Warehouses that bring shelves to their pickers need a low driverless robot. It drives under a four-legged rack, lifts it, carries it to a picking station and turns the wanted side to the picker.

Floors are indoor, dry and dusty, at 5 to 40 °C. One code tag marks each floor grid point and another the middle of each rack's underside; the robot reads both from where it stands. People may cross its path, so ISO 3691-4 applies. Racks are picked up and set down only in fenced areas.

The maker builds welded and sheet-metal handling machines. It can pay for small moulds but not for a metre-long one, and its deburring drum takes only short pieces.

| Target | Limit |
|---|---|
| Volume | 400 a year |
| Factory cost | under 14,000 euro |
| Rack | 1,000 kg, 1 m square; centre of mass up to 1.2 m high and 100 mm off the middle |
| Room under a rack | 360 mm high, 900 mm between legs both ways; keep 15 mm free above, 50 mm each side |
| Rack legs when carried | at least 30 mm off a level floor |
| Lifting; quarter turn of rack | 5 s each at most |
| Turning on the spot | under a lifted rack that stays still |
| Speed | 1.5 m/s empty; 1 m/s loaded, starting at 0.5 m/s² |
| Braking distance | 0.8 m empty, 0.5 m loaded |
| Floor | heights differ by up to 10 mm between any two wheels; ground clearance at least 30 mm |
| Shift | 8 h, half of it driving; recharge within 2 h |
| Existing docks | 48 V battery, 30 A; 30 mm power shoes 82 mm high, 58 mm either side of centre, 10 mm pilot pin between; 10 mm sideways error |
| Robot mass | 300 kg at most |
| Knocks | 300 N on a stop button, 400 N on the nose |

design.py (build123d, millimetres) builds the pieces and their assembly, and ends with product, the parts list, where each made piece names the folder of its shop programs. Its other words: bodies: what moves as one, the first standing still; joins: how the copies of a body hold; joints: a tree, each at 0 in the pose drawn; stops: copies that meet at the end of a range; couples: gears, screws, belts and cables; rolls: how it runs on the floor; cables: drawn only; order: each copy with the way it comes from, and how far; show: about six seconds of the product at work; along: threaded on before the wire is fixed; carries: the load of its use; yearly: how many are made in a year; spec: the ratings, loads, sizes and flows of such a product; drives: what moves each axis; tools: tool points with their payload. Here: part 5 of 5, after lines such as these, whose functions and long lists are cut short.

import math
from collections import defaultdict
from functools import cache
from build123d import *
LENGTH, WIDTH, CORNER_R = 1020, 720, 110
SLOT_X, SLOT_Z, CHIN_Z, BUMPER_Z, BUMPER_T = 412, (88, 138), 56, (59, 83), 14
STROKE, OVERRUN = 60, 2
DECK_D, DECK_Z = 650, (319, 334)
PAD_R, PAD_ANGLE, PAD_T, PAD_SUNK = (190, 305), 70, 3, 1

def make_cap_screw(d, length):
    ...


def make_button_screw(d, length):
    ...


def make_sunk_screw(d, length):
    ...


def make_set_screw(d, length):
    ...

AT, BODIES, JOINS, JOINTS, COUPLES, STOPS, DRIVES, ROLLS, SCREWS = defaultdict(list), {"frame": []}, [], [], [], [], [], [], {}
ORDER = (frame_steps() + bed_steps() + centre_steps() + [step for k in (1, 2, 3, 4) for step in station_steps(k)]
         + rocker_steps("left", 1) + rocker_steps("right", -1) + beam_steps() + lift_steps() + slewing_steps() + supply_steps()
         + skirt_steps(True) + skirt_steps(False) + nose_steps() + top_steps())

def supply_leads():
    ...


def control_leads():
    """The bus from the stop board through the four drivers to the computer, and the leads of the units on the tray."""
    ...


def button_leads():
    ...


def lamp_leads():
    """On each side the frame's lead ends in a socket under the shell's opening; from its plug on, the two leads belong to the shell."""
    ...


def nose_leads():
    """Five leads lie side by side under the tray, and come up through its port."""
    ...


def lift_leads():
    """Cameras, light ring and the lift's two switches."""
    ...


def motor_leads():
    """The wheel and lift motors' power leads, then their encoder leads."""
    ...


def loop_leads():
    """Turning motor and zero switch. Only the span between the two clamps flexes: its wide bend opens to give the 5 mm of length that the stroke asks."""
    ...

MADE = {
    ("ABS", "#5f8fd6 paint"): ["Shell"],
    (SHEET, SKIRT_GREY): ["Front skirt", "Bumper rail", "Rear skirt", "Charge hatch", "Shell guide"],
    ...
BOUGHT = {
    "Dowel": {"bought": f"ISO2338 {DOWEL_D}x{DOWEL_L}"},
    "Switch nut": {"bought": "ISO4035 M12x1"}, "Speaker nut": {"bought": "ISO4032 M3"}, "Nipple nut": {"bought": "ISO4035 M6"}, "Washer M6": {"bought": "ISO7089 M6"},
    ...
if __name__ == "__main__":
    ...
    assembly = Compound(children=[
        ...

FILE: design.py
        *[at * make_button_screw(5, 12) for at in AT["Button screw M5x12"]],  # Button screw M5x12
        *[at * make_button_screw(5, 8) for at in AT["Button screw M5x8"]],  # Button screw M5x8
        *[at * make_cap_screw(3, 6) for at in AT["Cap screw M3x6"]],  # Cap screw M3x6
        *[at * make_cap_screw(3, 8) for at in AT["Cap screw M3x8"]],  # Cap screw M3x8
        *[at * make_cap_screw(4, 12) for at in AT["Cap screw M4x12"]],  # Cap screw M4x12
        *[at * make_cap_screw(4, 6) for at in AT["Cap screw M4x6"]],  # Cap screw M4x6
        *[at * make_cap_screw(4, 8) for at in AT["Cap screw M4x8"]],  # Cap screw M4x8
        *[at * make_cap_screw(5, 16) for at in AT["Cap screw M5x16"]],  # Cap screw M5x16
        *[at * make_cap_screw(5, 55) for at in AT["Cap screw M5x55"]],  # Cap screw M5x55
        *[at * make_cap_screw(6, 20) for at in AT["Cap screw M6x20"]],  # Cap screw M6x20
        *[at * make_cap_screw(6, 25) for at in AT["Cap screw M6x25"]],  # Cap screw M6x25
        *[at * make_cap_screw(6, 40) for at in AT["Cap screw M6x40"]],  # Cap screw M6x40
        *[at * make_cap_screw(8, 20) for at in AT["Cap screw M8x20"]],  # Cap screw M8x20
        *[at * make_cap_screw(8, 25) for at in AT["Cap screw M8x25"]],  # Cap screw M8x25
        *[at * make_cap_screw(8, 30) for at in AT["Cap screw M8x30"]],  # Cap screw M8x30
        *[at * make_cap_screw(10, 25) for at in AT["Cap screw M10x25"]],  # Cap screw M10x25
        *[at * make_set_screw(5, 8) for at in AT["Set screw M5x8"]],  # Set screw M5x8
        *[at * make_set_screw(6, 10) for at in AT["Set screw M6x10"]],  # Set screw M6x10
        *[at * make_set_screw(6, 12) for at in AT["Set screw M6x12"]],  # Set screw M6x12
        *[at * make_sunk_screw(4, 12) for at in AT["Sunk screw M4x12"]],  # Sunk screw M4x12
        *[at * make_sunk_screw(5, 12) for at in AT["Sunk screw M5x12"]],  # Sunk screw M5x12
        *[at * make_sunk_screw(5, 20) for at in AT["Sunk screw M5x20"]],  # Sunk screw M5x20
        *[at * make_sunk_screw(6, 30) for at in AT["Sunk screw M6x30"]],  # Sunk screw M6x30
        *[at * make_sunk_screw(8, 25) for at in AT["Sunk screw M8x25"]],  # Sunk screw M8x25
        *[at * make_sunk_screw(8, 35) for at in AT["Sunk screw M8x35"]],  # Sunk screw M8x35
    ])

product = {
    "name": "Rack-lifting warehouse robot",
    "yearly": 400,
    "pieces": {**{name: {"folder": name.lower().replace(" ", "_"), "material": material, "finish": finish} for (material, finish), names in MADE.items() for name in names},
               **BOUGHT, **SCREWS},
    "bodies": BODIES,
    "joins": JOINS,
    "joints": JOINTS,
    "stops": STOPS,
    "couples": COUPLES,
    "drives": DRIVES,
    "tools": [{"on": "Deck-1", "at": [0, 0, DECK_Z[1] + PAD_T - PAD_SUNK], "payload_kg": 1000}],
    "rolls": {"along": [1, 0, 0], "wheels": ROLLS},
    "carries": [{"on": [f"Grip pad-{k}" for k in (1, 2, 3, 4)], "newtons": 9810}],
    # Rails. 48 V, 80 A (16 mm2): battery, fuse, contactor, distribution block; from there 30 A to each driver (orange, 2 x 4 mm2).
    #   The charging contacts (6 mm2) and the pilot go to the battery's own charge port, 30 A.
    # 24 V, 10 A: converter (fed behind the fuse), stop board; from there computer, scanner, lamps, light ring and start button.
    # 24 V logic, 3 A: from that rail or from the service socket, each through a diode on the stop board; it feeds the safety controller and the control bus.
    # Left wheel, right wheel, lift and turning motor: each on its own driver by a power lead (orange, 4 x 2.5 mm2, turning motor 4 x 1.5, with 2 x 0.5 for the brake)
    #   and an encoder lead (green). A lead of several cores is drawn as one cable, and its plugs are left off except at the turning motor
    # Control bus (purple): 24 V for logic and brakes, both channels of safe torque off and CAN, from the stop board through the four drivers to the computer;
    #   the battery reports on it too.
    # Stops (yellow), to PL d of ISO 3691-4: stop buttons, bumper and scanner each reach the safety controller on two channels, which it tests by pulses.
    #   Scanner: the controller picks its field by the wheels' safe speed, and the narrow one under a rack. An obstacle makes the motors brake, empty from 1.5 m/s
    #     in 0.8 m and with a rack from 1 m/s in 0.5 m, and the robot goes on by itself when the field is clear.
    #     Nothing looks aft, so the robot turns to travel, and the wheels' safe speed holds backing, as on to the charger, to 0.3 m/s.
    #   Stop buttons and bumper: the motors brake likewise; after 1.5 s at most the controller drops both channels of safe torque off and the contactor,
    #     each by an output of its own, and the spring brakes close. This latches: start resets it as it is let go, if the contactor's mirror contact has closed.
    #     A driver feeds its brake through two switches, one on each channel of safe torque off.
    #   Release button: its two contacts reach the controller on two tested channels, and nothing else. If both close anew, at a standstill, with the contactor open
    #     and no stop pressed, the controller gives both channels back and has the wheels' drivers lift their brakes. Letting go, any stop, or 0.3 m/s closes them.
    #     On a dead robot, 24 V at the service socket in the scanner's slot wakes the logic rail, and the button works as ever.
    #   The gap under the raised deck is open. The lift runs only where people are kept out, and is greased with a stop button pressed.
    # Low and high switch: lift driver. Zero switch: turning driver. Cameras, scanner data (green) and speaker: computer.
    # Power button: the battery's on-off input, which switches all rails. No fan.
    "cables": supply_leads() + control_leads() + button_leads() + lamp_leads() + nose_leads() + lift_leads() + motor_leads() + loop_leads(),
    "order": ORDER,
    "show": [{"move": {"roll": 500}, "seconds": 1.5}, {"move": {"lift": STROKE}, "seconds": 1.2}, {"move": {"turntable": 180}, "seconds": 1.5},
             {"move": {"roll": 0}, "seconds": 1.2}, {"move": {"lift": 0}, "seconds": 1}],
    "spec": {"size": [LENGTH + BUMPER_T, None, DECK_Z[1] + PAD_T - PAD_SUNK], "grams": 250000,
             "volts": 48, "watts": 2650, "run_hours": 8,
             "loads": [{"on": "Stop head-1", "newtons": 300, "way": [0, -1, 0]}, {"on": "Bumper-1", "newtons": 400, "way": [-1, 0, 0]}]},
}
